Small forestry contractors thin roadside and young stands for energy wood. They need one tool on the timber crane that fells a small tree, holds it upright, lays it down, and then loads the cut wood. Today they change tools or send a man in with a saw. We want a hydraulic felling grapple with a rotator, hung from the boom tip and worked by sight from the cab.

It works outdoors all year, in frost, mud and grit, with its cutting end close to stones. Switching from felling to loading may take one person a few minutes on the ground, without tools.

The boom tip has an eye 73 mm wide for a 25 mm pin. It offers four 3/8 inch hoses: 180 bar in normal work, relieved at 250 bar, 25 l/min. There is no electric supply.

We are an ordinary builder of forestry attachments, with our own welding and machining. The usual subcontractors forge, cast, mould, cut, bend, harden and plate, and hydraulic dealers supply the rest.

| Target | Value |
|---|---|
| Yearly volume | 150 |
| Largest stem felled | 180 mm |
| Payload | 200 kg |
| Stump left on flat ground | at most 120 mm |
| Opening between the tips | at least 700 mm |
| Closing time at 25 l/min | at most 3 s |
| Tree laid down from upright | 90° |
| Rotation | endless; a quarter turn with a 6 m, 200 kg log in at most 4 s |
| Boom pin to ground while felling | at most 1,000 mm |
| Mass with rotator and hanger | at most 220 kg |
| Cost to make, bought parts included | at most €5,500 |

---

**How to cut without a saw**

The hard load is the cut. Lifting 200 kg is only 2 kN, while shearing a 180 mm stem takes tens of kilonewtons. A chain saw would cut with less force, but it needs a motor, chain oil and another function on four hoses, and its chain runs close to stones. So I shear.

A moving blade would need its own cylinder. One like the jaw cylinder weighs about 24 kg, and on a tally near 200 kg that breaks the 220 kg limit. Instead the blade stands still and the jaws drag the stem over it. One cylinder then grips and cuts, which also helps the cost.

The blade is 12 mm wear plate of 450 HB. Its straight edge is 227 mm long, skewed 9° for a slicing cut and ground to 18 + 14 = 32°. It lies about 185 mm ahead of the post, so a 180 mm butt is through before the post stops it. The blade's root butts against the front of the bottom plate, which takes the thrust. The hinge lies below the edge, so the cut swings the root against that plate.

**One cylinder, two jaws**

A cylinder for each jaw would need something to keep the two in step, and a second set of seals and valves. I use one cylinder from the left pivot to a 110 mm lever on the right jaw, and a 500 mm link that turns the left jaw the opposite way.

Closing time sets the bore. At 90 mm the area is 6,362 mm², so 25 l/min gives 65 mm/s, and the 164 mm stroke takes 2.5 s. A 100 mm bore would take 3.1 s. The 90 mm bore pushes with 114 kN at 180 bar and 159 kN at 250 bar. With the lever square that is 17.5 kN m at the peak. After friction on the wood I estimate 22 kN at the blade at 180 bar and 30 kN at 250 bar.

The single left tine passes between the two right ones, 9 mm under the upper. All three are wear plate: 25 mm on the left, 15 and 30 mm on the right. Link, tines and the 110 mm barrel stack up to a frame gap of 182 mm.

The left pivot pin also carries the cylinder's base. At worst, with the link idle, the upper plate takes about 55 kN of the 159 kN, 95 mm from the upper bush's middle. That is 5.2 kN m, or 420 MPa in a 50 mm pin. In a 40 mm pin it would be 830 MPa, and quenched and tempered 42CrMo4 yields at about 650. The base's two bronze bushes see 159,000 / (2 × 40 × 50) = 40 MPa.

The link pulls with an estimated 120 kN above the upper lug and tips the rod pin. The lower lug then carries about 121 kN, and some 13 kN m can pass up the right jaw's tube.

**Holding a tree up, then letting it down**

Two of the four hoses turn the rotator, so jaws and tilt share the other two. A double-acting tilt cylinder would need a second hose, a rod seal and more valves. I use a single-acting ram that lifts, and let weight lower the head.

Upright, the tree stands 0.39 m ahead of the tilt pin. With the head's own weight, about 110 kg at 0.27 m, that makes 1.1 kN m. The ram's arm is 62 mm there, so it must push 17 kN. A 50 mm bore does this at 87 bar; a 32 mm bore would need over 210. The lever is 85 mm and a 120 mm stroke gives 90°.

Pressure chooses the function. The opening line spreads the jaws, and from 160 bar a sequence valve feeds the ram. The closing line cuts with the head held up by a check valve. Only when the driver holds "close" past 230 bar does a lowering valve release that check valve. A 1.2 mm restrictor slows the lifting, and the check valve's stroke limiter slows the sinking. There are no sensors or wires.

**Hanging and turning**

I buy the rotator: a 3 t vane unit with a two-way swivel, so hoses never wind up. A 6 m, 200 kg log has an inertia of 600 kg m². The unit gives 500 N m at 180 bar, hence 0.83 rad/s² and a quarter turn in about 2.7 s.

It hangs on a link with two crossed 25 mm pins, 153 mm apart. Each pin clamps a friction brake of 87 N m to damp the swing. The link is investment cast steel, because two forks at right angles would otherwise be several cut and welded pieces.

**Plate, bar and welds at 150 a year**

Patterns for a cast frame would be spread over only 150 pieces a year, so frame, jaws and bracket are cut plate and turned tube, welded. Pin holes and bush seats are finished after welding, so those pieces leave the lathe or laser with stock in the bore. Most of this is S355. Pins, left hub and crank boss are 42CrMo4. Cylinder rods are chromed C45, and glands and pistons are ductile iron. Bushes, seals, valves, hoses and the index plunger are bought.

The blade folds by hand, again for cost. It turns on two short pins, which leave the stump a clear way between them. A 20 mm index plunger locks it either out or folded through 180°, and disc springs give 9 N m of drag against about 5 N m from its weight, so it does not drop.

The crane hoses run in pairs inside spiral wraps. The 3/8 inch hoses are laid to 66 mm bends or wider. The two jaw hoses hang in loops that open as the head tilts.

**Putting it together**

Weld, bore and paint first, then press in the bushes. The jaw cylinder slides in from the right, then the right jaw, then the left jaw with its link. The jaw pins and the rod pin go in from below, the latter through a window in the bottom plate. Blade, tilt ram, bracket, hub, rotator, hanger and hoses follow. In service there are eleven grease nipples, and a notch in the rear cover lets the upper valve cartridges out.

**Against the brief**

- Volume of 150: met by the choice of processes; no piece needs a die or mould of its own except the cast link.
- 180 mm stem: missed so far. I expect it to need the full 250 bar or a second bite, which is to be tested. The force for such a stem also has to be worked out; if it passes the 30 kN at the blade, the bore, lever or blade must change. Past 230 bar the lowering valve also opens, so the head may start to sink before such a cut is through. Before release, lowering must be blocked until the stem is through. A hard cut and a finished one both raise the closing pressure, so how the valves are to tell them apart has to be worked out.
- 200 kg payload: met for the ram while the tree stands upright, at 87 bar. The rest is missed: a tall tree can tip about the hanger, whose brakes only damp, and as it goes over its centre swings out until the relief valve lets the head sink. Before release the hanger must hold the tree upright and still let the load swing in loading, and the ram and its lever must be strong enough to lower such a tree slowly without opening the relief valve. A full bunch of logs may weigh about 400 kg, which these loads do not cover. Before release, tines, frame, bracket and hanger have to be worked out for it and strengthened where they fall short.
- Stump: met, 90 mm.
- Opening: met, 807 mm even 3° short of fully open.
- Closing time: met, 2.5 s.
- Laying down: met at the tilt joint, 90°. The whole unit then leans about 10° on its hanger, so a log gripped at its balance point hangs that far off level. The lean grows as the head tilts further, so to level a 200 kg log the tilt needs about 17° more, with the ram's stroke and lever worked out again. A tree gripped at the butt hangs much steeper, unless its top rests on the ground.
- Rotation: endless, met; the quarter turn is 2.7 s by calculation, to be tested.
- Boom pin to ground: met, 879 mm with the blade out.
- Mass: not shown. The design figure is 185 kg; my piece-by-piece tally comes nearer 200 kg, without the strengthening asked for above. That has to be added and held against the 220 kg, and the first one gets weighed.
- Hoses and supply: met. Boom eye: the width fits, but the bush round the 25 mm pin needs a 30 mm bore, and a small catch for the upper brake has to be welded to the boom. The buyer has yet to be asked about both. A crane relieved below 250 bar needs the lowering valve set down with it.
- Switching without tools, sight from the cab, frost and grit: to be tested.
- Cost: not costed. Quotes and shop hours must be added up against the €5,500. One jaw cylinder, the fixed blade folded by hand, the shared hoses and the welded plate serve it.

Two more weak spots. Shut, the jaws clamp nothing thinner than 62 mm against the post. If the buyer, still to be asked, wants thinner single stems held, the tines must be reshaped. And the link pulls its pin from one side: taking the link as limp, the bush in the left tine sees 120 × 54 / 25 = 259 kN, or 230 MPa at full relief pressure. The hardened bush is good for 150 MPa moving, so that joint is the first to watch for wear, and before release it must be changed until the bush stays within that pressure. A boss 15 mm longer, with a 40 mm bush at the top, would see 120 × 69 / 32.5 = 255 kN, or 142 MPa, but it would strike the jaw barrel as the jaws shut. So the places of crank and barrel have to be worked out afresh. The model still lacks every change that I ask for before release.

design.py (build123d, millimetres) builds the pieces and their assembly, and ends with product, the parts list, where each made piece names the folder of its shop programs. Its other words: bodies: what moves as one, the first standing still; joins: how the copies of a body hold; joints: a tree, each at 0 in the pose drawn; stops: copies that meet at the end of a range; loops: pins that close a linkage; cables: drawn only; order: each copy with the way it comes from, and how far; show: about six seconds of the product at work; stands: false if it is held, hung or bolted down; mounted: what a wall, door or bench holds; part_of: the larger machine; carries: the load of its use; yearly: how many are made in a year; spec: the ratings, loads, sizes and flows of such a product; drives: what moves each axis; tools: tool points with their payload. Part 1 of 3:

FILE: design.py
"""Crane-mounted energy wood felling grapple with tilt, a bought rotator and a braked hanger.

Places are measured from the middle between the jaw pivots, on the upper face of the top plate.
"""
import math
from collections import namedtuple
from functools import cache

from build123d import *


X, Y, Z = Vector(1, 0, 0), Vector(0, 1, 0), Vector(0, 0, 1)
UP = (Align.CENTER, Align.CENTER, Align.MIN)


def polar(r, angle, centre=(0, 0)):
    return centre[0] + r * math.cos(math.radians(angle)), centre[1] + r * math.sin(math.radians(angle))


def heading(a, b):
    return math.degrees(math.atan2(b[1] - a[1], b[0] - a[0]))


# ---- General sizes
HANG = 292  # top plate above the ground, with the blade's lock ear resting on it
PLAY = 0.05  # running fits, taken off the shaft
ROD_PLAY = 0.1  # piston rods, before their chrome
PRESS = 0.05  # oversize of a pressed bush
WELD_GAP = 0.4  # a hole that is welded round a tube is this much wider
BARREL_WELD, ROD_WELD, EYE_WELD, LUG_WELD, RAM_WELD = 8, 9, 7, 12, 5  # depths of the butt welds' grooves; the beads that fill them are left out
PORT_D, PORT_PITCH, PORT_DRILL, PORT_DEPTH = 16.66, 1.337, 15.25, 13  # G3/8, ISO 228
GALLERY_D, PEAK_BAR = 8, 250
HOSE_D, HOSE_BORE, HOSE_R = 17, 9.5, 66  # 3/8 inch compact hose SAE 100R19, 280 bar, which may bend to R65
TILT_HOSE_D, TILT_HOSE_R = 13, 55  # the same in 1/4 inch, which may bend to R50
GREASE_D, GREASE_PITCH = 8, 1  # DIN 71412 nipple

# ---- Frame
PIVOT_X = 250
TOP_T, BOTTOM_T, FRAME_GAP = 12, 15, 182
FLOOR_Z = -TOP_T - FRAME_GAP
UNDER_Z = FLOOR_Z - BOTTOM_T
FRONT_Y, REAR_Y = -52, 120
POST_X, POST_W, POST_T = 28, 110, 12
FRAME_OUTLINE = [(POST_X - POST_W / 2, FRONT_Y, 0), (130, FRONT_Y, 200), (299, -82, 58), (299, 48, 62), (192, REAR_Y, 130),
                 (-165, REAR_Y, 170), (-297, 12, 55), (-297, -74, 55), (-208, -134, 90)]
BASE_BOSS_D, BASE_BOSS_H = 66, 10
KEEPER_L, KEEPER_W, KEEPER_T, KEEPER_GAP = 36, 20, 10, 0.4  # beside the flat of each pin's head

# ---- Pins: shank, head diameter, head height, flat from the axis, then thread, self-locking nut and thrust washer
Pin = namedtuple("Pin", "d head_d head_h flat thread nut_d nut_h washer_d")
PIN_50 = Pin(50, 65, 8, 28, 45, 65, 13, 65)  # the jaw pins are thicker than their thread
PIN_35, PIN_25 = Pin(35, 50, 8, 20, 35, 53, 11, 52), Pin(25, 38, 7, 15, 25, 38, 10.5, 42)
LEVER_PIN_D = 45  # rod pin and link pin
NUT_PITCH, PIN_WASHER_T, PIN_END, PIN_STEP = 1.5, 1, 2, 3  # the nuts are set snug, so that they do not draw the plates together
SEAT_50, SEAT_45, SEAT_35, SEAT_25 = 55, 50, 39, 28  # bush seats, H7
FLANGE_T = 2.5  # thrust flange of a bush

# ---- Jaws
JAW_RANGE = (-3, 94)  # from end to end of the cylinder's stroke; shut, the jaws clamp a stem of 62 mm
LEVER_R, LEVER_ANGLE = 110, 150  # rod pin from the right pivot
CRANK_R, CRANK_ANGLE = 108, -137  # link pin from the left pivot
LEVER, CRANK = polar(LEVER_R, LEVER_ANGLE), polar(CRANK_R, CRANK_ANGLE)
ROD_PIN_AT, LINK_PIN_AT = (PIVOT_X + LEVER[0], LEVER[1]), (-PIVOT_X + CRANK[0], CRANK[1])
HUB_TOP_Z, HUB_D = -15, 68
JAW_TUBE_D, JAW_TUBE_L, LEFT_HUB_L = 80, 176, 60.5
UPPER_T, LOWER_T, LEFT_T, LOWER_LUG_T = 15, 30, 25, 20
UPPER_Z, LOWER_Z, LEFT_Z = -39, -186, -73  # undersides of the tines
TINE_SPACER_T, NOSE_RISE, NOSE_ANGLE = 6, 6, 15  # the upper tine passes 9 mm over the left one, and has a lead-in under its nose
UPPER_LUG_Z = UPPER_Z - TINE_SPACER_T - UPPER_T
GUSSET_L, GUSSET_H, GUSSET_T, GUSSET_ANGLE = 8, 36, 8, 160
RIGHT_TINE = [(62, -62, 60), (166, -215, 265), (135, -410, 3), (144, -408, 3), (235, -250, 255), (165, -35, 265)]
LEFT_TINE = [(-35, 32, 0), (-236, -205, 230), (-232, -365, 300), (-176, -494, 3), (-168, -494, 3), (-172, -222, 190), (-8, -125, 80), (42, -21, 0)]
UPPER_ROOT_R, LEFT_ROOT_R, LUG_JOINT_X, LUG_JOINT_Y = 42, 47, -46, 56
LINK_L, LINK_T, LINK_Z = math.dist(ROD_PIN_AT, LINK_PIN_AT), 25, -44
LINK_EYE_R, LINK_NOSE_R, LINK_NOSE_AT, LINK_GREASE_ANGLE, CRANK_GREASE_ANGLE = 40, 34, -5, 50, 200
CRANK_BOSS_D, CRANK_BOSS_L, LINK_WASHER_D, LINK_WASHER_T = 62, 25, 54, 6  # the boss lengthens the link pin's bearing under the tine
LINK_HEAD_D, LINK_HEAD_H = 50, 3
FLAG_T, FLAG_R, FLAG_ANGLE = 6, 46, -70  # keeps the rod pin from turning
ROD_PIN_L, PIN_SPIGOT_D, SUNK_HOLE_D, SUNK_HEAD_D = 167, 35, 9, 18

# ---- Jaw cylinder
CYLINDER_Z, BARREL_D, BORE_D, ROD_D = -131, 110, 90, 50
CYLINDER_L, CYLINDER_ANGLE = math.dist((-PIVOT_X, 0), ROD_PIN_AT), heading((-PIVOT_X, 0), ROD_PIN_AT)
BASE_BACK, BASE_FLAT, BASE_FLAT_END, BARREL_FROM, BASE_FACE, BARREL_TO = 47, 50, 35, 45, 50, 345
GLAND_AT, GLAND_L, GLAND_LAND, GLAND_THREAD, GLAND_PITCH, BARREL_THREAD_L = 290, 63, 27, 95, 2, 28
ROD_EYE_D, ROD_EYE_L, ROD_EYE_Z, ROD_EYE_FLAT = 70, 100, -163, 30
ROD_L, NECK_L, NECK_SPIGOT_D, ROD_THREAD, ROD_PITCH, ROD_THREAD_L = 303.5, 20, 20, 35, 1.5, 38
PISTON_FROM, PISTON_L, COLLAR_D, COLLAR_L = -1, 75, 66, 22
ROD_AT = CYLINDER_L - ROD_EYE_FLAT - NECK_L - ROD_L
JAW_PORTS, PORT_BOSS_D, PORT_BOSS_H, PORT_HOLE_D = (66, 284), 28, 19, 12
GUIDE_RINGS, PISTON_SEAL_AT, ROD_SEAL_AT, WIPER_AT, GLAND_RING_AT, ROD_RING_AT = (25, 51), 39, 25, 55, 12, 59
GUIDE_FLOOR = BORE_D / 2 - 1.55
GLAND_RING_FLOOR, ROD_RING_FLOOR, O_RING_W = 42.6, 15.1, 4  # room for the O-rings of the gland and the piston
BACKUP_T, SCARF_ANGLE, SCARF_GAP = 1.4, 22, 0.1  # scarf-cut back-up rings, ISO 3601-4 type T2: on the air side of the gland's O-ring and on both sides of the piston's
LOCK_VALVE_PORTS, LOCK_VALVE_Y, LOCK_VALVE_H = (162, 192), 78, 30  # behind the barrel

# ---- Blade, on a hinge that is skewed for a slicing cut
BLADE_SKEW, BLADE_T, BLADE_Z = 9, 12, -210
BLADE_GAP = 0.2  # the hinge lies below the edge, so that the cut swings the root against the bottom plate
BLADE_EDGE = [(-227, -110), (-179, -218), (-151, -238), (76, -238), (110, -211), (126, -163), (146, -128), (177, -99)]
EDGE_ANGLE, EDGE_DROP = 18, 4  # upper bevel, and the edge below the upper face
UNDER_ANGLE, FLANK_ANGLE = 14, 45  # underside of the cutting edge and of the flanks
HINGE_Y, HINGE_Z, HINGE_R, BLADE_SHAFT_D, HINGE_BORE = -56, -252, 20, 25, 25.2  # a short pin at each end leaves the stump a clear way to the post
EAR_TOP = BLADE_Z - HINGE_Z
EAR_X, EAR_T, EAR_BOSS_L, RIGHT_EAR_X, RIGHT_EAR_T, PIN_HEAD_L = -222, 15, 32, 152, 25, 9
KNUCKLE_W, KNUCKLE_R, SPACER_T = 30, 24, 4
KNUCKLE_X = (EAR_X + EAR_T + 1, RIGHT_EAR_X - SPACER_T - KNUCKLE_W)
LOCK_EAR_X, LOCK_EAR_T, LOCK_EAR_R, LOCK_ARM_L = KNUCKLE_X[0] + KNUCKLE_W + 1, 20, 40, 120  # under the blade
BLADE_SHAFT_X = EAR_X - EAR_BOSS_L
BLADE_SHAFT_L = LOCK_EAR_X + LOCK_EAR_T - BLADE_SHAFT_X
DRAG_GRIP, DRAG_STACK, DRAG_PIN_L = RIGHT_EAR_T + SPACER_T + KNUCKLE_W, 6.6, 89  # springs on the right pin give 9 N m of drag, more than the blade's weight
PLUNGER_D, PLUNGER_LIFT, PLUNGER_THREAD, PLUNGER_PITCH = 20, 12, 30, 2  # index plunger behind the lock ear
LOCK_PLAY = 1.5  # lets any spare blade lock and still bear with its root
PLUNGER_BLOCK_W, PLUNGER_BLOCK_T, PLUNGER_BLOCK_DROP = 50, 30, 21
BLADE_LUG_X, BLADE_LUG_T = -68, 15
BLADE_WASHER_T = 2.5  # wedge lock washers keep the left pin's short cross screw tight

# ---- Tilt; the pin, lever and ram lie behind the frame
TILT_AT, TILT_RANGE, ANCHOR_AT = (250, -160), 90, (215, 145)
RAM_LEVER_R, RAM_LEVER_ANGLE = 85, -25
RAM_PIN_AT = polar(RAM_LEVER_R, RAM_LEVER_ANGLE, TILT_AT)
LUG_X, LUG_T, LUG_TOP = 38, 15, 89
LUG_TOE_Y, HEEL_GAP = 20, 1  # each lug reaches under the bottom plate; its heel meets the mounting plate once the buffer has given way
CHEEK_X, CHEEK_T = 112, 15
TILT_TUBE_D, TILT_TUBE_L = 56, 2 * CHEEK_X - 2 * FLANGE_T - 1
WEB_Y, WEB_T, WEB_Z, WEB_H = 165, 10, -200, 150
ANCHOR_BOSS_D, ANCHOR_BOSS_L = 42, 75
RAM_LENGTH = math.dist(ANCHOR_AT, RAM_PIN_AT)
RAM_D, RAM_L, RAM_BARREL_D, RAM_BORE_D, RAM_BARREL_FROM, RAM_BARREL_TO = 30, 156, 65, 50, 26, 209
RAM_GLAND_AT, RAM_GLAND_L, RAM_THREAD, RAM_PITCH, RAM_THREAD_L, RAM_PORT = 184, 30, 55, 1.5, 15, 42
RAM_EYE_D, RAM_EYE_L, RAM_EYE_FLAT = 48, 68, 20
RAM_PISTON_L, RAM_STUD_D, RAM_STUD_L, RAM_SEAL_AT, RAM_WIPER_AT, RAM_COLLAR_L = 32, 16, 20, 19, 23, 13
RAM_SPANNER_R, RAM_SPANNER_D = 15, 5  # two holes in the piston's collar for a pin spanner
COVER_T, COVER_R, COVER_SLOPE, COVER_CORNER, COVER_TOP, COVER_DROP = 5, 12, 20, (345, 132), 118, 160
COVER_NOTCH = (48, 60)  # the valve cartridges come out through it
BUFFER_Y, BUFFER_D = 130, 20  # the tilt's stops

# ---- Mounting stack
AXIS_Y = 42
MOUNT_Z, MOUNT_T, MOUNT_REAR, ADAPTER_T = 99, 18, 142, 20
ADAPTER_Z = MOUNT_Z + MOUNT_T
FLANGE_Z = ADAPTER_Z + ADAPTER_T
HUB_FLANGE_D, HUB_FLANGE_T, FLANGE_PCD, FLANGE_WASHER_T = 210, 10, 173, 3.4
FLANGE_BOLTS = [polar(FLANGE_PCD / 2, 45 + 90 * k) for k in range(4)]
SLEEVE_D, SLEEVE_L, SLEEVE_SPIGOT_D, SLEEVE_FLAT, CROSS_BOLT_Z = 76, 59, 70, 36, 173
CROSS_HOLE_D, CROSS_SHANK_L, CROSS_BOLT_L = 21, 76, 110  # H7, for the plain shank of a fit bolt DIN 609 M20

# ---- Valve block inside the right cheek: closing, opening and tilt galleries
BLOCK_W, BLOCK_D, BLOCK_H, BLOCK_Y, BLOCK_Z = 50, 108, 160, 138, -100
BLOCK_X = CHEEK_X - BLOCK_W / 2
GALLERY_Y, OUTLET_Z, CAVITY_Z, CAVITY_THREAD = (154, 184, 214), 26, (0, -34, -68), 20  # far enough apart for a socket on each hexagon
CAVITY_SIDE_L, CAVITY_L = 39, 67
BLOCK_SCREWS, BLOCK_SCREW_D, BLOCK_WASHER_T, TEST_X = [(199, 34), (230, -88)], 9, 2.5, 12

# ---- Rotator, a bought unit
SHAFT_Z, SPIGOT_D, SHAFT_D, SHAFT_PORT_Z, SHAFT_FLAT, FLAT_W = 139, 59, 60, 222, 28, 28
HOUSING_Z, RING_Z, RING_H, CAP_H, ROTOR_D = 237, 286, 54, 26, 90
CAP_Z = RING_Z + RING_H
HOUSING_D, CAP_R, RING_R, RIB_R = 166, 76, 71, 8.5
TIE_R, TIE_COUNT, TIE_SEAT_Z, COUNTERBORE_D = 67, 10, 258, 14.5
SWIVEL_Z, SWIVEL_Y, SWIVEL_FACE = 381, 15, 54
MOTOR_PORT_ANGLE, MOTOR_PORT_R = 36, 72
EYE_Z, EYE_W, EYE_SEAT_D, PORT_BLOCK_H = 434, 73, 30, 58
EYE_BUSH_L = EYE_W + 1  # its ends take the side thrust
TONGUE_W, TONGUE_PLAY, TONGUE_REACH, NOTCH_X = 20, 0.3, 86, -62  # key of the brake's anchor in the rotator's case
TYPE_PLATE_T, PLATE_RIVETS, RIVET_D, RIVET_L = 0.5, [(0, -15), (0, 15)], 2, 5
GUARD_T, GUARD_BEND_X, GUARD_ANGLE, GUARD_R = 15, 62, 12, 45
GUARD_SCREWS, GUARD_TAP_L = [(x, y) for x in (-6, 30) for y in (-60, 60)], 19  # sunk in the guard

# ---- Hanger
HANGER_L, FORK_IN, FORK_OUT, HANGER_PIN_D = 153, 37.5, 57, 25
BRAKE_PLATE_T, FRICTION_T, ANCHOR_T, BRAKE_R, STUD_R, STUD_D, TOP_STUD_ANGLE = 5, 4, 8, 35, 46, 12, 45
STUD_PRESS, PLATE_PLAY = 0.03, 0.5
PACK_T = 2 * BRAKE_PLATE_T + 2 * FRICTION_T + ANCHOR_T
CUP_AT, CUP_D, CUP_L, CUP_FLOOR, DISC_STACK = PACK_T + 2 * FORK_OUT, 50, 22, 5, 11.5
HANGER_PIN_L, HANGER_NECK, HANGER_HEAD_D, BRAKE_THREAD = 186, CUP_AT + 3, 40, 16
CATCH_AT, CATCH_W, CATCH_L, CATCH_T = 72, 50, 38, 10  # welded to the boom above its eye, for the upper anchor's tongue

# ---- Fittings and hose runs
NIPPLE_L, LONG_NIPPLE_L, NUT_SEAT = 10, 22, 16  # port face to swivel nut; length of that nut
ELBOW_RISE, ELBOW_REACH, SMALL_REACH, HOSE_END_L = 30, 60, 44, 56
PIPE_D, PIPE_R, FERRULE_L, SMALL_FERRULE_L, FERRULE_DEPTH, NUT_ACROSS = 12, 12, 34, 26, 26, 22
RESTRICTOR_D = 1.2  # passes 8 to 10 l/min to the tilt ram
WRAP_D, WRAP_T, WRAP_PITCH, BOOM_RISE = 41, 1.6, 25, 130
FRONT_RUN = [(-25, -113, 293), (-52, -107, 308), (-78, -91, 337), (-90, -66, 380), (-99, -54, 431), (-96, -46, 482), (-86, -42, 531), (-68, -44, 590)]
FRONT_PAIR = (0, 9, 4)  # from the closing hose to the motor hose, where they enter the front wrap
REAR_RUN = [(-84, 138, 600), (-88, 142, 502), (-80, 145, 412), (-70, 158, 331), (-84, 212, 288), (-117, 274, 301), (-148, 296, 348), (-183, 278, 407), (-217, 252, 456),
            (-267, 216, 472), (-314, 186, 446), (-341, 166, 372), (-334, 152, 301), (-294, 150, 248), (-216, 152, 228), (-110, 160, 224)]
REAR_WRAPS = (0, 0.3, 0.54, 1)  # shares of the rear run at which one wrap ends and the next begins


# ---- Sketches and features that many pieces share
def rounded(corners):
    """An outline through corners (x, y, radius)."""
    with BuildSketch() as sketch:
        with BuildLine():
            Polyline(*[c[:2] for c in corners], close=True)
        make_face()
        for x, y, radius in corners:
            if radius:
                fillet(sketch.vertices().sort_by_distance((x, y, 0))[0], radius)
    return sketch.sketch


def belt(circles):
    """The outline of a belt round circles (x, y, radius), listed counter-clockwise."""
    ways = [heading(a, b) - math.degrees(math.acos((a[2] - b[2]) / math.dist(a[:2], b[:2]))) for a, b in zip(circles, circles[1:] + circles[:1])]
    with BuildSketch() as sketch:
        with BuildLine():
            for a, b, before, way in zip(circles, circles[1:] + circles[:1], ways[-1:] + ways, ways):
                if a[2]:
                    CenterArc(a[:2], a[2], before, (way - before) % 360)
                Line(polar(a[2], way, a), polar(b[2], way, b))
        make_face()
    return sketch.sketch


def half_section(points):
    """Half the section of a turned piece through (radius, z); a third number chamfers that corner."""
    corners = []
    for before, point, after in zip(points[-1:] + points, points, points[1:] + points[:1]):
        corner = Vector(point[:2])
        corners += [corner + (Vector(p[:2]) - corner).normalized() * point[2] for p in (before, after)] if point[2:] else [corner]
    with BuildSketch(Plane.XZ) as sketch:
        with BuildLine():
            Polyline(*corners, close=True)
        make_face()
    return sketch.sketch


def tube_section(bore, d, length, edge=0.5):
    return half_section([(bore / 2, 0, edge), (d / 2, 0, edge), (d / 2, length, edge), (bore / 2, length, edge)])


def groove(radius, z, width, floor):
    """Corners of a groove in a face at that radius, in rising z."""
    return [(radius, z), (floor, z), (floor, z + width), (radius, z + width)]


def holes(places, d):
    with Locations(*places):
        Hole(d / 2)


Drilling = namedtuple("Drilling", "at along d depth tap pitch tap_depth", defaults=(0, 0, 0))


def drill(*drillings):
    """Holes that end in the drill's point, with their threads at the major diameter."""
    cuts = []
    for hole in drillings:
        r, tapped = hole.d / 2, min(hole.tap_depth, hole.depth)
        mouth = [(hole.tap / 2, 0), (hole.tap / 2, tapped), (r, tapped)] if hole.tap else [(r, 0)]
        cut = revolve(half_section([(0, 0), *mouth, (r, hole.depth), (0, hole.depth + 0.6 * r)]), Axis.Z, mode=Mode.PRIVATE)
        cuts.append(Plane(hole.at, z_dir=hole.along) * cut)
    add(cuts, mode=Mode.SUBTRACT)


def grease_hole(radius, angle, z, wall, centre=(0, 0)):
    return Drilling((*polar(radius, angle, centre), z), -Vector(polar(1, angle)), GREASE_D - GREASE_PITCH, wall + 5, GREASE_D, GREASE_PITCH, wall + 3 if wall < 11 else 8)


def port(at, along):
    return Drilling(at, along, PORT_DRILL, PORT_DEPTH + 3, PORT_D, PORT_PITCH, PORT_DEPTH)


def bend_allowance(angle, radius, t):
    return math.radians(angle) * (radius + 0.43 * t)


def bent(blank, t, line, angle, radius):
    """A blank of thickness t, folded up about the line x = line."""
    allowance = bend_allowance(angle, radius, t)
    start = line - allowance / 2
    hinge = Axis((start, 0, t + radius), (0, -1, 0))
    with BuildPart() as part:
        extrude(blank, t, dir=Z)
        leg = split(part.part, Plane.YZ.offset(start + allowance), Keep.TOP, mode=Mode.PRIVATE)
        split(bisect_by=Plane.YZ.offset(start), keep=Keep.BOTTOM)
        revolve(part.faces().group_by(Axis.X)[-1], hinge, angle)
        add(leg.translate((-allowance, 0, 0)).rotate(hinge, angle))
    return part.part


@cache
def hexagon(across, z, height):
    """A chamfered hexagon."""
    corner, edge = across / math.sqrt(3), 0.06 * across
    with BuildPart() as part:
        with BuildSketch(Plane.XY.offset(z)):
            RegularPolygon(across / 2, 6, major_radius=False)
        extrude(amount=height)
        revolve(half_section([(0, z), (0.49 * across, z), (corner + 0.1, z + edge), (corner + 0.1, z + height - edge), (0.49 * across, z + height), (0, z + height)]), Axis.Z, mode=Mode.INTERSECT)
    return part.part


# ---- Frame
def make_top_plate():
    with BuildPart() as part:
        extrude(rounded(FRAME_OUTLINE), TOP_T, dir=Z)
        with Locations((POST_X, FRONT_Y)):  # the post runs up through this notch
            Box(POST_W + WELD_GAP, 2 * POST_T, TOP_T, align=UP, mode=Mode.SUBTRACT)
        holes([(-PIVOT_X, 0), (PIVOT_X, 0)], PIN_50.d)
    return part.part


def make_bottom_plate():
    with BuildPart() as part:
        extrude(rounded(FRAME_OUTLINE), BOTTOM_T, dir=Z)
        holes([(-PIVOT_X, 0), (PIVOT_X, 0)], PIN_50.d)
        # window through which the rod pin goes in
        extrude(belt([(*ROD_PIN_AT, 32), (*polar(FLAG_R, FLAG_ANGLE, ROD_PIN_AT), 17)]), BOTTOM_T, dir=Z, mode=Mode.SUBTRACT)
    return part.part


def make_post():
    with BuildPart() as part:
        Box(POST_W, -FLOOR_Z, POST_T, align=UP)
    return part.part


def make_rear_web():
    with BuildPart() as part:
        Box(2 * LUG_X, WEB_H, WEB_T, align=UP)
    return part.part


def make_tilt_lug():
    """Embraces both frame plates, clears the jaw cylinder and the valve block's fittings, and ends in the ram's lever."""
    y, z = TILT_AT
    heel = MOUNT_Z - HEEL_GAP
    mouth = [(88, 0, 0), (REAR_Y, 0, 0), (REAR_Y, -72, 10), (146, -96, 20), (146, -170, 20), (REAR_Y, FLOOR_Z + 6, 5), (REAR_Y, UNDER_Z, 0), (LUG_TOE_Y, UNDER_Z, 0)]
    toe = [(LUG_TOE_Y, UNDER_Z - 8, 3), (140, UNDER_Z - 32, 80), (y + 12, z - 48, 0), (y, z, 0), (y + 30, z + 36, 0), (192, -52, 60), (140, -8, 20)]
    upright = [(140, 4, 5), (132, 14, 5), (132, 40, 5), (140, 50, 5), (140, LUG_TOP, 3), (116, LUG_TOP, 2), (116, heel, 1), (106, heel, 1)]
    with BuildPart() as part:
        extrude(rounded(mouth + toe + upright), LUG_T, dir=Z)
        extrude(belt([(y, z, 50), (*RAM_PIN_AT, 28)]), LUG_T, dir=Z)
        holes([TILT_AT], TILT_TUBE_D + WELD_GAP)
        holes([RAM_PIN_AT], PIN_25.d)
    return part.part


TILT_TUBE_HOLES = [grease_hole(TILT_TUBE_D / 2, -90, TILT_TUBE_L / 2, (TILT_TUBE_D - SEAT_35) / 2)]


def make_tilt_tube():
    with BuildPart() as part:
        revolve(tube_section(SEAT_35, TILT_TUBE_D, TILT_TUBE_L), Axis.Z)
        drill(*TILT_TUBE_HOLES)
    return part.part


def make_base_boss():
    with BuildPart() as part:
        revolve(tube_section(PIN_50.d, BASE_BOSS_D, BASE_BOSS_H, 1), Axis.Z)
    return part.part


def make_keeper():
    with BuildPart() as part:
        extrude(rounded([(x * KEEPER_L / 2, y * KEEPER_W / 2, 2) for x, y in ((-1, -1), (1, -1), (1, 1), (-1, 1))]), KEEPER_T, dir=Z)
    return part.part


HINGE_KNUCKLE_HOLES = [grease_hole(KNUCKLE_R, -45, KNUCKLE_W / 2, KNUCKLE_R - BLADE_SHAFT_D / 2)]


def make_hinge_knuckle():
    top = UNDER_Z - HINGE_Z
    with BuildPart() as part:
        extrude(belt([(0, 0, KNUCKLE_R), (36, top, 0), (-12, top, 0)]), KNUCKLE_W, dir=Z)
        holes([(0, 0)], HINGE_BORE)
        drill(*HINGE_KNUCKLE_HOLES)
    return part.part


PLUNGER_BLOCK_HOLES = [Drilling((PLUNGER_BLOCK_T, 0, 0), -X, PLUNGER_THREAD - PLUNGER_PITCH, PLUNGER_BLOCK_T + 7, PLUNGER_THREAD, PLUNGER_PITCH, PLUNGER_BLOCK_T + 4)]


def make_plunger_block():
    with BuildPart() as part:
        with Locations((0, -PLUNGER_BLOCK_DROP)):
            Box(PLUNGER_BLOCK_T, UNDER_Z - HINGE_Z + PLUNGER_BLOCK_DROP, PLUNGER_BLOCK_W, align=(Align.MIN, Align.MIN, Align.CENTER))
        drill(*PLUNGER_BLOCK_HOLES)
    return part.part


# ---- Pins
JAW_GRIP, CHEEK_GRIP, LUG_GRIP = -UNDER_Z, 2 * (CHEEK_X + CHEEK_T), 2 * (LUG_X + LUG_T)


def pin_length(pin, grip):
    return grip + PIN_WASHER_T + pin.nut_h + PIN_END


def make_pin(pin, grip):
    """A flat on the head lies against a keeper; the far end is threaded for a lock nut."""
    r, tip, end = (pin.d - PLAY) / 2, (pin.thread - PLAY) / 2, pin_length(pin, grip)
    step = [(r, grip - PIN_STEP, 1), (tip, grip - PIN_STEP)] if tip < r else []
    with BuildPart() as part:
        revolve(half_section([(0, -pin.head_h), (pin.head_d / 2, -pin.head_h, 1), (pin.head_d / 2, 0), (r, 0), *step, (tip, end, 1.5), (0, end)]), Axis.Z)
        split(bisect_by=Plane.XZ.offset(pin.flat), keep=Keep.BOTTOM)
    return part.part


def make_jaw_pin():
    return make_pin(PIN_50, JAW_GRIP)


def make_tilt_pin():
    return make_pin(PIN_35, CHEEK_GRIP)


def make_anchor_pin():
    return make_pin(PIN_25, CHEEK_GRIP)


def make_ram_pin():
    return make_pin(PIN_25, LUG_GRIP)


def make_rod_pin():
    r, spigot = (LEVER_PIN_D - PLAY) / 2, PIN_SPIGOT_D / 2
    with BuildPart() as part:
        revolve(half_section([(0, -FLAG_T), (spigot, -FLAG_T, 2), (spigot, 0), (r, 0), (r, ROD_PIN_L, 1.5), (0, ROD_PIN_L)]), Axis.Z)
    return part.part


def make_pin_flag():
    with BuildPart() as part:
        extrude(belt([(0, 0, 29), (FLAG_R, 0, 14)]), FLAG_T, dir=Z)
        holes([(0, 0)], PIN_SPIGOT_D + WELD_GAP)
        with Locations((FLAG_R, 0, FLAG_T)):
            CounterSinkHole(SUNK_HOLE_D / 2, SUNK_HEAD_D / 2, counter_sink_angle=90)
    return part.part


# ---- Jaws
NOSE_Y = RIGHT_TINE[2][1]


def upper_tine_blank():
    with BuildSketch() as sketch:
        add(rounded([*RIGHT_TINE, (*polar(UPPER_ROOT_R, 68), 0), (*polar(UPPER_ROOT_R, 235), 0), (20, -62, 10)]))
        Circle(UPPER_ROOT_R)
        Circle((HUB_D + WELD_GAP) / 2, mode=Mode.SUBTRACT)
    return sketch.sketch


def make_upper_tine():
    with BuildPart() as part:
        extrude(upper_tine_blank(), UPPER_T, dir=Z)
        split(bisect_by=Plane((0, NOSE_Y, NOSE_RISE), z_dir=(0, *polar(1, 90 - NOSE_ANGLE))))
    return part.part


def make_tine_spacer():
    with BuildPart() as part:
        extrude(belt([(0, 0, UPPER_ROOT_R - 1), (22, -14, 30)]), TINE_SPACER_T, dir=Z)
        holes([(0, 0)], HUB_D + WELD_GAP)
    return part.part


def make_jaw_gusset():
    with BuildPart() as part:
        extrude(rounded([(0, 0, 0), (GUSSET_L, 0, 0), (GUSSET_L, 10, 10), (3, GUSSET_H, 0), (0, GUSSET_H, 0)]), GUSSET_T, dir=Z)
    return part.part


def make_lower_tine():
    with BuildPart() as part:
        extrude(rounded([*RIGHT_TINE, (-6, LUG_JOINT_Y, 60), (LUG_JOINT_X, LUG_JOINT_Y, 0), (LUG_JOINT_X, -LUG_JOINT_Y, 0), (-28, -62, 30)]), LOWER_T, dir=Z)
        holes([(0, 0)], HUB_D + 3 * WELD_GAP)
    return part.part


def make_upper_lug():
    with BuildPart() as part:
        extrude(belt([(*LEVER, 40), (0, -10, 60)]), UPPER_T, dir=Z)
        holes([(0, 0)], HUB_D + WELD_GAP)
        holes([LEVER], LEVER_PIN_D)
    return part.part


def sunk_screw_hole(at):
    return Drilling(at, Z, 6.8, 16, 8, 1.25, 13)


LOWER_LUG_HOLES = [sunk_screw_hole(polar(FLAG_R, FLAG_ANGLE, LEVER))]


def make_lower_lug():
    """Butt welded to the lower tine: in a groove from below, and with a fillet from above."""
    with BuildPart() as part:
        extrude(belt([(*LEVER, 44), (LUG_JOINT_X, -LUG_JOINT_Y, 0), (LUG_JOINT_X, LUG_JOINT_Y, 0)]), LOWER_LUG_T, dir=Z)
        split(bisect_by=Plane((LUG_JOINT_X, 0, LUG_WELD), z_dir=Z - X))
        holes([LEVER], LEVER_PIN_D)
        drill(*LOWER_LUG_HOLES)
    return part.part


JAW_TUBE_Z, LEFT_HUB_Z = HUB_TOP_Z - JAW_TUBE_L, HUB_TOP_Z - LEFT_HUB_L
JAW_TUBE_HOLES = [grease_hole(JAW_TUBE_D / 2, 60, JAW_TUBE_L / 2, (JAW_TUBE_D - SEAT_50) / 2)]
LEFT_HUB_HOLES = [grease_hole(HUB_D / 2, 110, 35, (HUB_D - SEAT_50) / 2)]


def make_jaw_tube():
    """Its shoulders space the upper lug and the lower tine."""
    bore, spigot, r = SEAT_50 / 2, HUB_D / 2, JAW_TUBE_D / 2
    low, high = LOWER_Z + LOWER_T - JAW_TUBE_Z, UPPER_LUG_Z - JAW_TUBE_Z
    with BuildPart() as part:
        revolve(half_section([(bore, 0, 0.8), (spigot, 0, 0.5), (spigot, low), (r, low), (r, high), (spigot, high), (spigot, JAW_TUBE_L, 0.5), (bore, JAW_TUBE_L, 0.8)]), Axis.Z)
        drill(*JAW_TUBE_HOLES)
    return part.part


def make_left_tine():
    with BuildPart() as part:
        extrude(rounded(LEFT_TINE), LEFT_T, dir=Z)
        Cylinder(LEFT_ROOT_R + 1, LEFT_T, align=UP)
        holes([(0, 0)], HUB_D + WELD_GAP)
        holes([CRANK], SEAT_45)
    return part.part


def make_left_hub():
    with BuildPart() as part:
        revolve(tube_section(SEAT_50, HUB_D, LEFT_HUB_L, 0.8), Axis.Z)
        drill(*LEFT_HUB_HOLES)
    return part.part


CRANK_BOSS_HOLES = [grease_hole(CRANK_BOSS_D / 2, CRANK_GREASE_ANGLE, LINK_T / 2, (CRANK_BOSS_D - SEAT_45) / 2)]
LINK_HOLES = [grease_hole(LINK_EYE_R, LINK_GREASE_ANGLE, LINK_T / 2, LINK_EYE_R - SEAT_45 / 2, (LINK_L, 0))]


def make_crank_boss():
    with BuildPart() as part:
        revolve(tube_section(SEAT_45, CRANK_BOSS_D, CRANK_BOSS_L, 0.8), Axis.Z)
        drill(*CRANK_BOSS_HOLES)
    return part.part


def make_link():
    """Bowed to pass the left hub by 3 mm when the jaws are open, and the post by 8 mm when they are shut; its edges blend into the eye."""
    with BuildPart() as part:
        extrude(rounded([(LINK_NOSE_AT, -LINK_NOSE_R, 0), (100, -36, 40), (140, -4, 60), (290, -32, 200), (400, -17, 200), (442, -18, 60), (*polar(LINK_EYE_R, 245, (LINK_L, 0)), 0),
                         (LINK_L, LINK_EYE_R, 0), (170, 44, 100), (100, 1, 70), (*polar(LINK_NOSE_R, 72, (LINK_NOSE_AT, 0)), 0)]), LINK_T, dir=Z)
        with Locations((LINK_NOSE_AT, 0)):
            Cylinder(LINK_NOSE_R, LINK_T, align=UP)
        with Locations((LINK_L, 0)):
            Cylinder(LINK_EYE_R, LINK_T, align=UP)
        with Locations((0, 0, LINK_T)):
            CounterBoreHole(LEVER_PIN_D / 2, LINK_HEAD_D / 2, LINK_HEAD_H)
        holes([(LINK_L, 0)], SEAT_45)
        drill(*LINK_HOLES)
    return part.part


LINK_PIN_DROP = LINK_Z - LEFT_Z + CRANK_BOSS_L + 0.5
LINK_PIN_HOLES = [sunk_screw_hole((0, 0, -LINK_PIN_DROP))]


def make_link_pin():
    """Hardened; pressed into the link from above until its head lies flush."""
    r, seat, head, under = (LEVER_PIN_D - PLAY) / 2, (LEVER_PIN_D + PRESS) / 2, LINK_HEAD_D / 2 - 0.1, LINK_T - LINK_HEAD_H
    with BuildPart() as part:
        revolve(half_section([(0, -LINK_PIN_DROP), (r, -LINK_PIN_DROP, 1), (r, -1), (seat, 0), (seat, under), (head, under), (head, LINK_T), (0, LINK_T)]), Axis.Z)
        drill(*LINK_PIN_HOLES)
    return part.part


def make_link_washer():
    with BuildPart() as part:
        Cylinder(LINK_WASHER_D / 2, LINK_WASHER_T, align=UP)
        with Locations((0, 0, LINK_WASHER_T)):
            CounterSinkHole(SUNK_HOLE_D / 2, SUNK_HEAD_D / 2, counter_sink_angle=90)
    return part.part


# ---- Jaw cylinder; each turned piece has its z along the cylinder and its x toward the rear
BASE_HOLES = [grease_hole(BARREL_D / 2, 0, 0, (BARREL_D - SEAT_50) / 2)]
BARREL_HOLES = [Drilling((BARREL_D / 2, 0, s - BARREL_FROM), -X, PORT_HOLE_D, (BARREL_D - BORE_D) / 2 + 2) for s in JAW_PORTS]


def make_cylinder_base():
    r, spigot = BARREL_D / 2, BORE_D / 2 - 0.1
    with BuildPart() as part:
        revolve(half_section([(0, -BASE_BACK), (r - 17, -BASE_BACK), (r - 11, -BASE_BACK + 3), (r - 7, -BASE_BACK + 12), (r, -BASE_BACK + 20), (r, BARREL_FROM, BARREL_WELD),
                              (spigot, BARREL_FROM), (spigot, BASE_FACE, 1), (0, BASE_FACE)]), Axis.Z)
        for side in (1, -1):  # seats for the bushes' flanges
            with Locations(Plane((0, side * BASE_FLAT, BASE_FLAT_END - BASE_BACK), x_dir=X, z_dir=Y * side)):
                Box(BARREL_D, 2 * BASE_BACK, 10, align=UP, mode=Mode.SUBTRACT)
        holes([Plane.XZ], SEAT_50)
        drill(*BASE_HOLES)
    return part.part


def barrel_section(bore, d, length, thread, thread_l, relief):
    """A honed tube, threaded for its gland behind a relief and a lead-in for the seals."""
    start = length - thread_l
    return half_section([(bore / 2, 0, 0.5), (d / 2, 0, 1), (d / 2, length, 0.5), (thread / 2, length), (thread / 2, start),
                         (thread / 2 + 0.5, start), (thread / 2 + 0.5, start - relief), (bore / 2 + 0.8, start - relief), (bore / 2, start - relief - 3)])


def make_jaw_barrel():
    with BuildPart() as part:
        revolve(barrel_section(BORE_D, BARREL_D, BARREL_TO - BARREL_FROM, GLAND_THREAD, BARREL_THREAD_L, 6), Axis.Z)
        drill(*BARREL_HOLES)
    return part.part


def spanner_holes(radius, z, d, along=-Z):
    return [Drilling((0, side * radius, z), along, d, d) for side in (1, -1)]


GLAND_HOLES, VENT_AT = spanner_holes(38, GLAND_L, 6), (*polar(21.5, 45), RAM_GLAND_L)
RAM_GLAND_HOLES = [Drilling(VENT_AT, -Z, 4.2, 7, 5, 0.8, 5.5), Drilling(VENT_AT, -Z, 3, RAM_GLAND_L + 1), *spanner_holes(23, RAM_GLAND_L, 4)]


def make_jaw_gland():
    rod, land, thread, r, flange = ROD_D / 2, BORE_D / 2 - PLAY, GLAND_THREAD / 2, BARREL_D / 2, BARREL_TO - GLAND_AT
    with BuildPart() as part:
        revolve(half_section([(rod, 0, 1), (land, 0, 1), *groove(land, GLAND_RING_AT - O_RING_W / 2, O_RING_W + BACKUP_T, GLAND_RING_FLOOR),
                              (land, GLAND_LAND), (thread, GLAND_LAND + 2.5), (thread, flange - 5),
                              (thread - 2, flange - 5), (thread - 2, flange), (r, flange), (r, GLAND_L, 1.5), (rod, GLAND_L, 0.5),
                              *groove(rod, WIPER_AT, 5, rod + 4)[::-1], *groove(rod, ROD_SEAL_AT, 9, rod + 5)[::-1]]), Axis.Z)
        drill(*GLAND_HOLES)
    return part.part


PISTON_HOLES = [Drilling((COLLAR_D / 2, 0, 8), -X, 5, 21, 6, 1, 19), *spanner_holes(25, 0, 6, Z)]


def make_piston():
    """Screwed on the rod and locked by a set screw; its two collars end the stroke and leave the ports open."""
    bore, collar, r = ROD_THREAD / 2, COLLAR_D / 2, BORE_D / 2 - 0.3
    with BuildPart() as part:
        revolve(half_section([(bore, 0), (collar, 0, 1), (collar, COLLAR_L), (r, COLLAR_L, 0.5), *groove(r, GUIDE_RINGS[0], 10, GUIDE_FLOOR), *groove(r, PISTON_SEAL_AT, 8, 40),
                              *groove(r, GUIDE_RINGS[1], 10, GUIDE_FLOOR), (r, PISTON_L - 11), (r - 3, PISTON_L - 11), (r - 3, PISTON_L, 1), (bore, PISTON_L, 1.5)]), Axis.Z)
        drill(*PISTON_HOLES)
    return part.part


def make_jaw_rod():
    spigot, r, shoulder = (ROD_THREAD - PLAY) / 2, (ROD_D - ROD_PLAY) / 2, PISTON_FROM + PISTON_L
    with BuildPart() as part:
        revolve(half_section([(0, 0), (spigot, 0, 1.5), *groove(spigot, ROD_RING_AT - O_RING_W / 2 - BACKUP_T, O_RING_W + 2 * BACKUP_T, ROD_RING_FLOOR),
                              (spigot, shoulder), (r, shoulder, 1.5), (r, ROD_L, 1),
                              (NECK_SPIGOT_D / 2 - 0.1, ROD_L), (NECK_SPIGOT_D / 2 - 0.1, ROD_L + 8, 1), (0, ROD_L + 8)]), Axis.Z)
    return part.part


def make_eye_neck():
    """With a weld groove toward the rod, and one toward the eye."""
    bore, r = NECK_SPIGOT_D / 2, ROD_D / 2
    with BuildPart() as part:
        revolve(half_section([(bore, 0), (r, 0, ROD_WELD), (r, NECK_L, EYE_WELD), (bore, NECK_L)]), Axis.Z)
    return part.part


ROD_EYE_HOLES = [grease_hole(ROD_EYE_D / 2, 90, ROD_EYE_L / 2, (ROD_EYE_D - SEAT_45) / 2)]
ROD_SEAT_Z, ROD_SEAT_W = CYLINDER_Z - ROD_EYE_Z, ROD_D + 6


def make_rod_eye():
    with BuildPart() as part:
        revolve(tube_section(SEAT_45, ROD_EYE_D, ROD_EYE_L, 0.8), Axis.Z)
        with Locations(Plane((-ROD_EYE_FLAT, 0, ROD_SEAT_Z), x_dir=Y, z_dir=-X)):
            Box(ROD_EYE_D, ROD_SEAT_W, ROD_EYE_D, align=UP, mode=Mode.SUBTRACT)
        drill(*ROD_EYE_HOLES)
    return part.part


PORT_BOSS_HOLES = [port((0, 0, PORT_BOSS_H), -Z)._replace(depth=PORT_DEPTH + 2.2), Drilling((0, 0, PORT_BOSS_H), -Z, GALLERY_D, PORT_BOSS_H + 5)]


def make_port_boss():
    """Its spigot locates it in the barrel's port hole."""
    spigot, r = PORT_HOLE_D / 2 - 0.1, PORT_BOSS_D / 2
    with BuildPart() as part:
        revolve(half_section([(0, -3), (spigot, -3), (spigot, 0), (r, 0), (r, PORT_BOSS_H, 0.8), (0, PORT_BOSS_H)]), Axis.Z)
        drill(*PORT_BOSS_HOLES)
    return part.part


# ---- Tilt ram
RAM_BARREL_HOLES = [Drilling((RAM_BARREL_D / 2, 0, RAM_PORT - RAM_BARREL_FROM), -X, PORT_HOLE_D, (RAM_BARREL_D - RAM_BORE_D) / 2 + 2)]
RAM_EYE_HOLES = [grease_hole(RAM_EYE_D / 2, 0, RAM_EYE_L / 2, (RAM_EYE_D - SEAT_25) / 2)]


def make_ram_barrel():
    with BuildPart() as part:
        revolve(barrel_section(RAM_BORE_D, RAM_BARREL_D, RAM_BARREL_TO - RAM_BARREL_FROM, RAM_THREAD, RAM_THREAD_L, 4), Axis.Z)
        drill(*RAM_BARREL_HOLES)
    return part.part


def make_ram_base():
    t, spigot = RAM_BARREL_FROM - RAM_EYE_FLAT, RAM_BORE_D / 2 - 0.1
    with BuildPart() as part:
        revolve(half_section([(0, 0), (RAM_BARREL_D / 2, 0, 0.3), (RAM_BARREL_D / 2, t, RAM_WELD), (spigot, t), (spigot, t + 4, 0.5), (0, t + 4)]), Axis.Z)
    return part.part


def make_ram_gland():
    """Guides the rod; the room behind it is dry and breathes through a filter."""
    rod, land, thread, r, flange = RAM_D / 2, RAM_BORE_D / 2 - PLAY, RAM_THREAD / 2, RAM_BARREL_D / 2, RAM_BARREL_TO - RAM_GLAND_AT
    with BuildPart() as part:
        revolve(half_section([(rod, 0, 1), (land, 0, 1), (land, 7), (thread - 1.5, 7), (thread, 8.5), (thread, flange - 4), (thread - 1.3, flange - 4),
                              (thread - 1.3, flange), (r, flange), (r, RAM_GLAND_L, 1), (rod, RAM_GLAND_L, 0.5), *groove(rod, RAM_WIPER_AT, 4, rod + 3)[::-1]]), Axis.Z)
        drill(*RAM_GLAND_HOLES)
    return part.part


RAM_PISTON_HOLES = [Drilling((0, 0, RAM_PISTON_L), -Z, RAM_STUD_D - RAM_PITCH, RAM_STUD_L + 5, RAM_STUD_D, RAM_PITCH, RAM_STUD_L + 2.5)]
RAM_SPANNER_HOLES = spanner_holes(RAM_SPANNER_R, 0, RAM_SPANNER_D, Z)


def make_ram_piston():
    """Its collar ends the stroke on the base and leaves the port open; a pin spanner draws it tight while the ram is held by its eye."""
    r = RAM_BORE_D / 2 - ROD_PLAY / 2
    with BuildPart() as part:
        revolve(half_section([(0, 0), (r - 3, 0, 1), (r - 3, RAM_COLLAR_L), (r, RAM_COLLAR_L, 0.5), *groove(r, RAM_SEAL_AT, 7, 20), (r, RAM_PISTON_L, 0.5), (0, RAM_PISTON_L)]), Axis.Z)
        drill(*RAM_PISTON_HOLES, *RAM_SPANNER_HOLES)
    return part.part


def make_ram():
    r, stud = (RAM_D - ROD_PLAY) / 2, RAM_STUD_D / 2
    with BuildPart() as part:
        revolve(half_section([(0, -RAM_STUD_L), (stud, -RAM_STUD_L, 1.2), *groove(stud, -3, 3, stud - 1.1)[:3], (r, 0, 1), (r, RAM_L, 4), (0, RAM_L)]), Axis.Z)
    return part.part


def make_ram_eye():
    with BuildPart() as part:
        revolve(tube_section(SEAT_25, RAM_EYE_D, RAM_EYE_L), Axis.Z)
        split(bisect_by=Plane.YZ.offset(-RAM_EYE_FLAT))
        drill(*RAM_EYE_HOLES)
    return part.part


# ---- Blade
def run_out(edge):
    """An edge drawn on past both its ends."""
    return [polar(60, heading(edge[1], edge[0]), edge[0]), *edge[1:-1], polar(60, heading(edge[-2], edge[-1]), edge[-1])]


FLANK_EDGE = [*run_out(BLADE_EDGE)[:-1], polar(4, heading(*BLADE_EDGE[-2:]), BLADE_EDGE[-2]), (154, -122.5), (160, -121), (200, -116)]  # runs out before the right ear's seat

BLADE_BEVELS = [(run_out(BLADE_EDGE), EDGE_ANGLE), (FLANK_EDGE, -FLANK_ANGLE), (run_out(BLADE_EDGE[1:5]), -UNDER_ANGLE)]


def blade_blank():
    """Its root follows the front of the bottom plate, which backs it in the cut."""
    with BuildSketch() as sketch:
        add(rounded([(x, y, 0) for x, y in [*BLADE_EDGE, (BLADE_EDGE[-1][0], 0), (BLADE_EDGE[0][0], 0)]]))
        add(offset(rounded(FRAME_OUTLINE), BLADE_GAP, mode=Mode.PRIVATE).rotate(Axis.Z, -BLADE_SKEW), mode=Mode.SUBTRACT)
    return sketch.sketch


def bevel(edge, angle):
    """What the wheel takes off along an edge: from the upper face, or with a negative angle from the underside."""
    reach, z = BLADE_T / math.tan(math.radians(abs(angle))), BLADE_T - EDGE_DROP
    rise = math.copysign(BLADE_T, angle)
    with BuildPart() as part:
        for before, a, b in zip(edge[:1] + edge, edge, edge[1:]):
            way = (Vector(b) - Vector(a)).normalized()
            wedge = Plane((*a, z), x_dir=Z.cross(way), z_dir=way) * rounded([(0, 0, 0), (reach, rise, 0), (0, rise, 0)])
            extrude(wedge, math.dist(a, b), dir=way)
            if before != a and heading(before, a) > heading(a, b):  # the wheel sweeps round a hollow corner
                revolve(wedge, Axis((*a, 0), Z), heading(before, a) - heading(a, b))
    return part.part


def make_blade():
    with BuildPart() as part:
        extrude(blade_blank(), BLADE_T, dir=Z)
        for edge, angle in BLADE_BEVELS:
            add(bevel(edge, angle), mode=Mode.SUBTRACT)
    return part.part


def make_ear(t, root, front):
    """Reaches from the hinge up and forward to its seat under the blade."""
    with BuildPart() as part:
        extrude(belt([(0, 0, HINGE_R), (-root, EAR_TOP, 0), (-front, EAR_TOP, 0), (-front, EAR_TOP - 6, 0)]), t, dir=Z)
        holes([(0, 0)], HINGE_BORE)
    return part.part


def make_blade_ear():
    return make_ear(EAR_T, 32, 70)


def make_right_ear():
    return make_ear(RIGHT_EAR_T, 20, 58)


def make_lock_ear():
    """The plunger enters one notch when the blade cuts, and the other when it is folded away; the arm is welded along the blade."""
    under, half, floor = PLUNGER_BLOCK_DROP + 2, (PLUNGER_D + LOCK_PLAY) / 2, LOCK_EAR_R - PLUNGER_LIFT - 1
    with BuildPart() as part:
        with BuildSketch() as sketch:
            Circle(LOCK_EAR_R)
            add(rounded([(0, under, 0), (0, LOCK_EAR_R, 0), (-22, EAR_TOP, 0), (-LOCK_ARM_L, EAR_TOP, 0), (-LOCK_ARM_L, EAR_TOP - 6, 2), (-66, under, 60)]))
            fillet(sketch.vertices().sort_by_distance((-LOCK_EAR_R, under, 0))[0], 4)
            with PolarLocations(floor + LOCK_EAR_R / 2, 2):
                RectangleRounded(LOCK_EAR_R, 2 * half, 2, mode=Mode.SUBTRACT)
        extrude(amount=LOCK_EAR_T, dir=Z)
        holes([(0, 0)], HINGE_BORE)
    return part.part


EAR_BOSS_FLAT = HINGE_R - 2
EAR_BOSS_HOLES = [Drilling((-EAR_BOSS_FLAT, 0, EAR_BOSS_L / 2), X, 10.5, 9)]


def make_ear_boss():
    with BuildPart() as part:
        revolve(tube_section(HINGE_BORE, 2 * HINGE_R, EAR_BOSS_L, 1), Axis.Z)
        split(bisect_by=Plane.YZ.offset(-EAR_BOSS_FLAT))
        drill(*EAR_BOSS_HOLES)
    return part.part


BLADE_SHAFT_HOLES = [Drilling((-BLADE_SHAFT_D / 2, 0, EAR_BOSS_L / 2), X, 8.5, BLADE_SHAFT_D + 5, 10, 1.5, BLADE_SHAFT_D + 3)]


def make_blade_shaft():
    """The left pin; it turns with the blade, to which a cross screw holds it."""
    r = BLADE_SHAFT_D / 2
    with BuildPart() as part:
        revolve(half_section([(0, 0), (r, 0, 1), (r, BLADE_SHAFT_L, 1), (0, BLADE_SHAFT_L)]), Axis.Z)
        drill(*BLADE_SHAFT_HOLES)
    return part.part


DRAG_NECK = DRAG_GRIP - 2


def make_drag_pin():
    """The right pin; a nut and disc springs on its end draw the ear against the knuckle."""
    r, end = BLADE_SHAFT_D / 2, BRAKE_THREAD / 2
    with BuildPart() as part:
        revolve(half_section([(0, -PIN_HEAD_L), (HINGE_R, -PIN_HEAD_L, 1), (HINGE_R, 0), (r, 0), (r, DRAG_NECK, 2), (end, DRAG_NECK), (end, DRAG_PIN_L, 1.5), (0, DRAG_PIN_L)]), Axis.Z)
    return part.part


def make_blade_lug():
    """Stands on the blade and hooks over the bottom plate, as a second stop behind the root."""
    step = FLOOR_Z - BLADE_Z - BLADE_T + 0.5
    with BuildPart() as part:
        extrude(rounded([(-108, 0, 0), (-62, 0, 0), (-62, step, 0), (-46, step, 0), (-46, 20, 6), (-108, 30, 5)]), BLADE_LUG_T, dir=Z)
    return part.part


# ---- Tilt bracket and mounting stack
COVER_FRONT = polar(COVER_TOP, 180 - COVER_SLOPE, COVER_CORNER)
COVER_SETBACK = COVER_R * math.tan(math.radians(45 - COVER_SLOPE / 2))
COVER_ALLOWANCE = bend_allowance(90 - COVER_SLOPE, COVER_R, COVER_T)
COVER_LINE = COVER_DROP - COVER_SETBACK + COVER_ALLOWANCE / 2


def make_cheek(screws=()):
    y, z = TILT_AT
    with BuildPart() as part:
        extrude(rounded([(8, ADAPTER_Z + 3, 6), (-6, 98, 14), (30, 70, 20), (150, 56, 45), (150, -5, 30), (182, -50, 60), (y - 48, z - 45, 45), (y + 34, z - 45, 45),
                         (COVER_CORNER[0], -50, 100), (*COVER_CORNER, COVER_R), (*COVER_FRONT, 0), (190, COVER_FRONT[1], 25), (95, ADAPTER_Z + 3, 60)]), CHEEK_T, dir=Z)
        holes([TILT_AT], PIN_35.d)
        holes([ANCHOR_AT], PIN_25.d)
        if screws:
            holes(screws, BLOCK_SCREW_D)
    return part.part


def make_left_cheek():
    return make_cheek()


def make_right_cheek():
    return make_cheek(BLOCK_SCREWS)


BUFFERS = [(side * (LUG_X + LUG_T / 2), BUFFER_Y - AXIS_Y) for side in (-1, 1)]
MOUNT_HOLES = [Drilling((x, y, MOUNT_T), -Z, d - pitch, MOUNT_T + 4 * pitch, d, pitch, MOUNT_T + 2.5 * pitch) for places, d, pitch in ((FLANGE_BOLTS, 16, 2), (BUFFERS, 6, 1)) for x, y in places]


def make_mounting_plate():
    rear = MOUNT_REAR - AXIS_Y
    with BuildPart() as part:
        with BuildSketch():
            with BuildLine():
                Polyline((-96, -40), (-CHEEK_X, -40), (-CHEEK_X, rear), (CHEEK_X, rear), (CHEEK_X, -40), (96, -40))
                ThreePointArc((96, -40), (0, -104), (-96, -40))
            make_face()
        extrude(amount=MOUNT_T, dir=Z)
        drill(*MOUNT_HOLES)
    return part.part


def cover_blank():
    length, half = COVER_LINE + COVER_ALLOWANCE / 2 + COVER_TOP - COVER_SETBACK, CHEEK_X + CHEEK_T
    rise, side = COVER_NOTCH
    return rounded([(0, -side, 4), (rise, -side, 10), (rise, -half, 4), (length, -half, 2), (length, half, 2), (0, half, 4)])


def make_cover():
    return bent(cover_blank(), COVER_T, COVER_LINE, 90 - COVER_SLOPE, COVER_R)


def make_anchor_boss():
    with BuildPart() as part:
        revolve(tube_section(PIN_25.d, ANCHOR_BOSS_D, ANCHOR_BOSS_L), Axis.Z)
    return part.part


def make_adapter_plate():
    half = HUB_FLANGE_D / 2
    with BuildPart() as part:
        extrude(rounded([(-half, -half, 22), (half, -half, 22), (half, MOUNT_REAR - AXIS_Y, 22), (-half, MOUNT_REAR - AXIS_Y, 22)]), ADAPTER_T, dir=Z)
        holes([(0, 0)], SLEEVE_D)
        holes(FLANGE_BOLTS, 17.5)
    return part.part


def make_hub_flange():
    with BuildPart() as part:
        Cylinder(HUB_FLANGE_D / 2, HUB_FLANGE_T, align=UP)
        holes([(0, 0)], SLEEVE_SPIGOT_D + WELD_GAP)
        holes(FLANGE_BOLTS, 17.5)
    return part.part


SPOT_D = 38
SLEEVE_HOLES = [Drilling((SLEEVE_FLAT, 0, CROSS_BOLT_Z - FLANGE_Z), -X, CROSS_HOLE_D, 2 * SLEEVE_FLAT + 2)]


def make_hub_sleeve():
    """Takes the 59 mm rotator shaft; it flares to the flange."""
    bore, spigot, r = SPIGOT_D / 2, SLEEVE_SPIGOT_D / 2, SLEEVE_D / 2
    with BuildPart() as part:
        revolve(half_section([(bore, 0, 0.5), (spigot, 0, 2), (spigot, HUB_FLANGE_T), (r + 6, HUB_FLANGE_T), (r + 6, HUB_FLANGE_T + 1), (r, HUB_FLANGE_T + 6),
                              (r, SLEEVE_L, 2.5), (bore, SLEEVE_L, 0.3)]), Axis.Z)
        for side in (1, -1):
            with Locations(Plane((side * SLEEVE_FLAT, 0, CROSS_BOLT_Z - FLANGE_Z), z_dir=X * side)):
                Cylinder(SPOT_D / 2, 10, align=UP, mode=Mode.SUBTRACT)
        drill(*SLEEVE_HOLES)
    return part.part


CAVITIES = [*[((0, BLOCK_Y + BLOCK_D, z), -Y) for z in CAVITY_Z], ((0, GALLERY_Y[0], BLOCK_Z), Z)]


def block_holes():
    """Three galleries from the top. Each cartridge in the rear face joins the tilt gallery to the opening one;
    the one in the bottom face joins the closing gallery to the pilot bore of the lowest."""
    top, rear, found = BLOCK_Z + BLOCK_H, BLOCK_Y + BLOCK_D, []
    for y, bottom in zip(GALLERY_Y, (BLOCK_Z + CAVITY_L, CAVITY_Z[2], CAVITY_Z[2])):
        found += [port((0, y, top), -Z), Drilling((0, y, top), -Z, 10, top - bottom)]
    for y, end in zip(GALLERY_Y, (0, TEST_X + 2)):
        found += [port((-BLOCK_W / 2, y, OUTLET_Z), X), Drilling((-BLOCK_W / 2, y, OUTLET_Z), X, GALLERY_D, BLOCK_W / 2 + end)]
    for place, way in CAVITIES:  # a form tool cuts each cavity to its valve maker's drawing
        found += [Drilling(place, way, 18.5, CAVITY_SIDE_L, CAVITY_THREAD, 1.5, 16), Drilling(place, way, 16, CAVITY_L)]
    gauge = (TEST_X, BLOCK_Y, OUTLET_Z)  # reads the opening gallery, to set the sequence valve by
    found += [Drilling((0, rear, CAVITY_Z[2]), -Y, 14, rear - GALLERY_Y[0]), Drilling(gauge, Y, 9, 12, 10, 1, 10), Drilling(gauge, Y, 5, GALLERY_Y[1] - BLOCK_Y)]
    return found + [Drilling((BLOCK_W / 2, y, z), -X, 6.8, 16.5, 8, 1.25, 14.5) for y, z in BLOCK_SCREWS]


def make_valve_block():
    with BuildPart() as part:
        with Locations((0, BLOCK_Y + BLOCK_D / 2, BLOCK_Z)):
            Box(BLOCK_W, BLOCK_D, BLOCK_H, align=UP)
        drill(*block_holes())
    return part.part


# ---- Rotator; the case stands on the underside of its flange
TIES = [polar(TIE_R, 360 * (k + 0.5) / TIE_COUNT) for k in range(TIE_COUNT)]
EYE_H = EYE_Z - CAP_Z
MOTOR_PORTS = [Plane((*polar(MOTOR_PORT_R, side * MOTOR_PORT_ANGLE), CAP_H / 2), x_dir=Z, z_dir=polar(1, side * MOTOR_PORT_ANGLE)) for side in (-1, 1)]
CORE_FOOT, CORE_R, RIB_FOOT, EYE_R = 39, 27, 44, 31
PLATE_SLOPE = heading((0, EYE_H), (-CORE_FOOT, CAP_H)) - math.degrees(math.acos(CORE_R / math.hypot(CORE_FOOT, EYE_H - CAP_H)))
PLATE_SEAT = Location(Plane((0, *polar(CORE_R, PLATE_SLOPE, (0, EYE_H))), x_dir=X, z_dir=(0, *polar(1, PLATE_SLOPE)))) * Pos(0, -24)
SHAFT_PORT_HOLES = [port((side * SHAFT_FLAT, 0, SHAFT_PORT_Z - SHAFT_Z), X * -side) for side in (1, -1)]
CASE_HOLES = [*[port(place.origin, -place.z_dir) for place in MOTOR_PORTS], *[port((SWIVEL_FACE, side * SWIVEL_Y, SWIVEL_Z - CAP_Z), -X) for side in (-1, 1)],
              *[Drilling((x, y, CAP_H), -Z, 6.8, GUARD_TAP_L + 2, 8, 1.25, GUARD_TAP_L) for x, y in GUARD_SCREWS]]
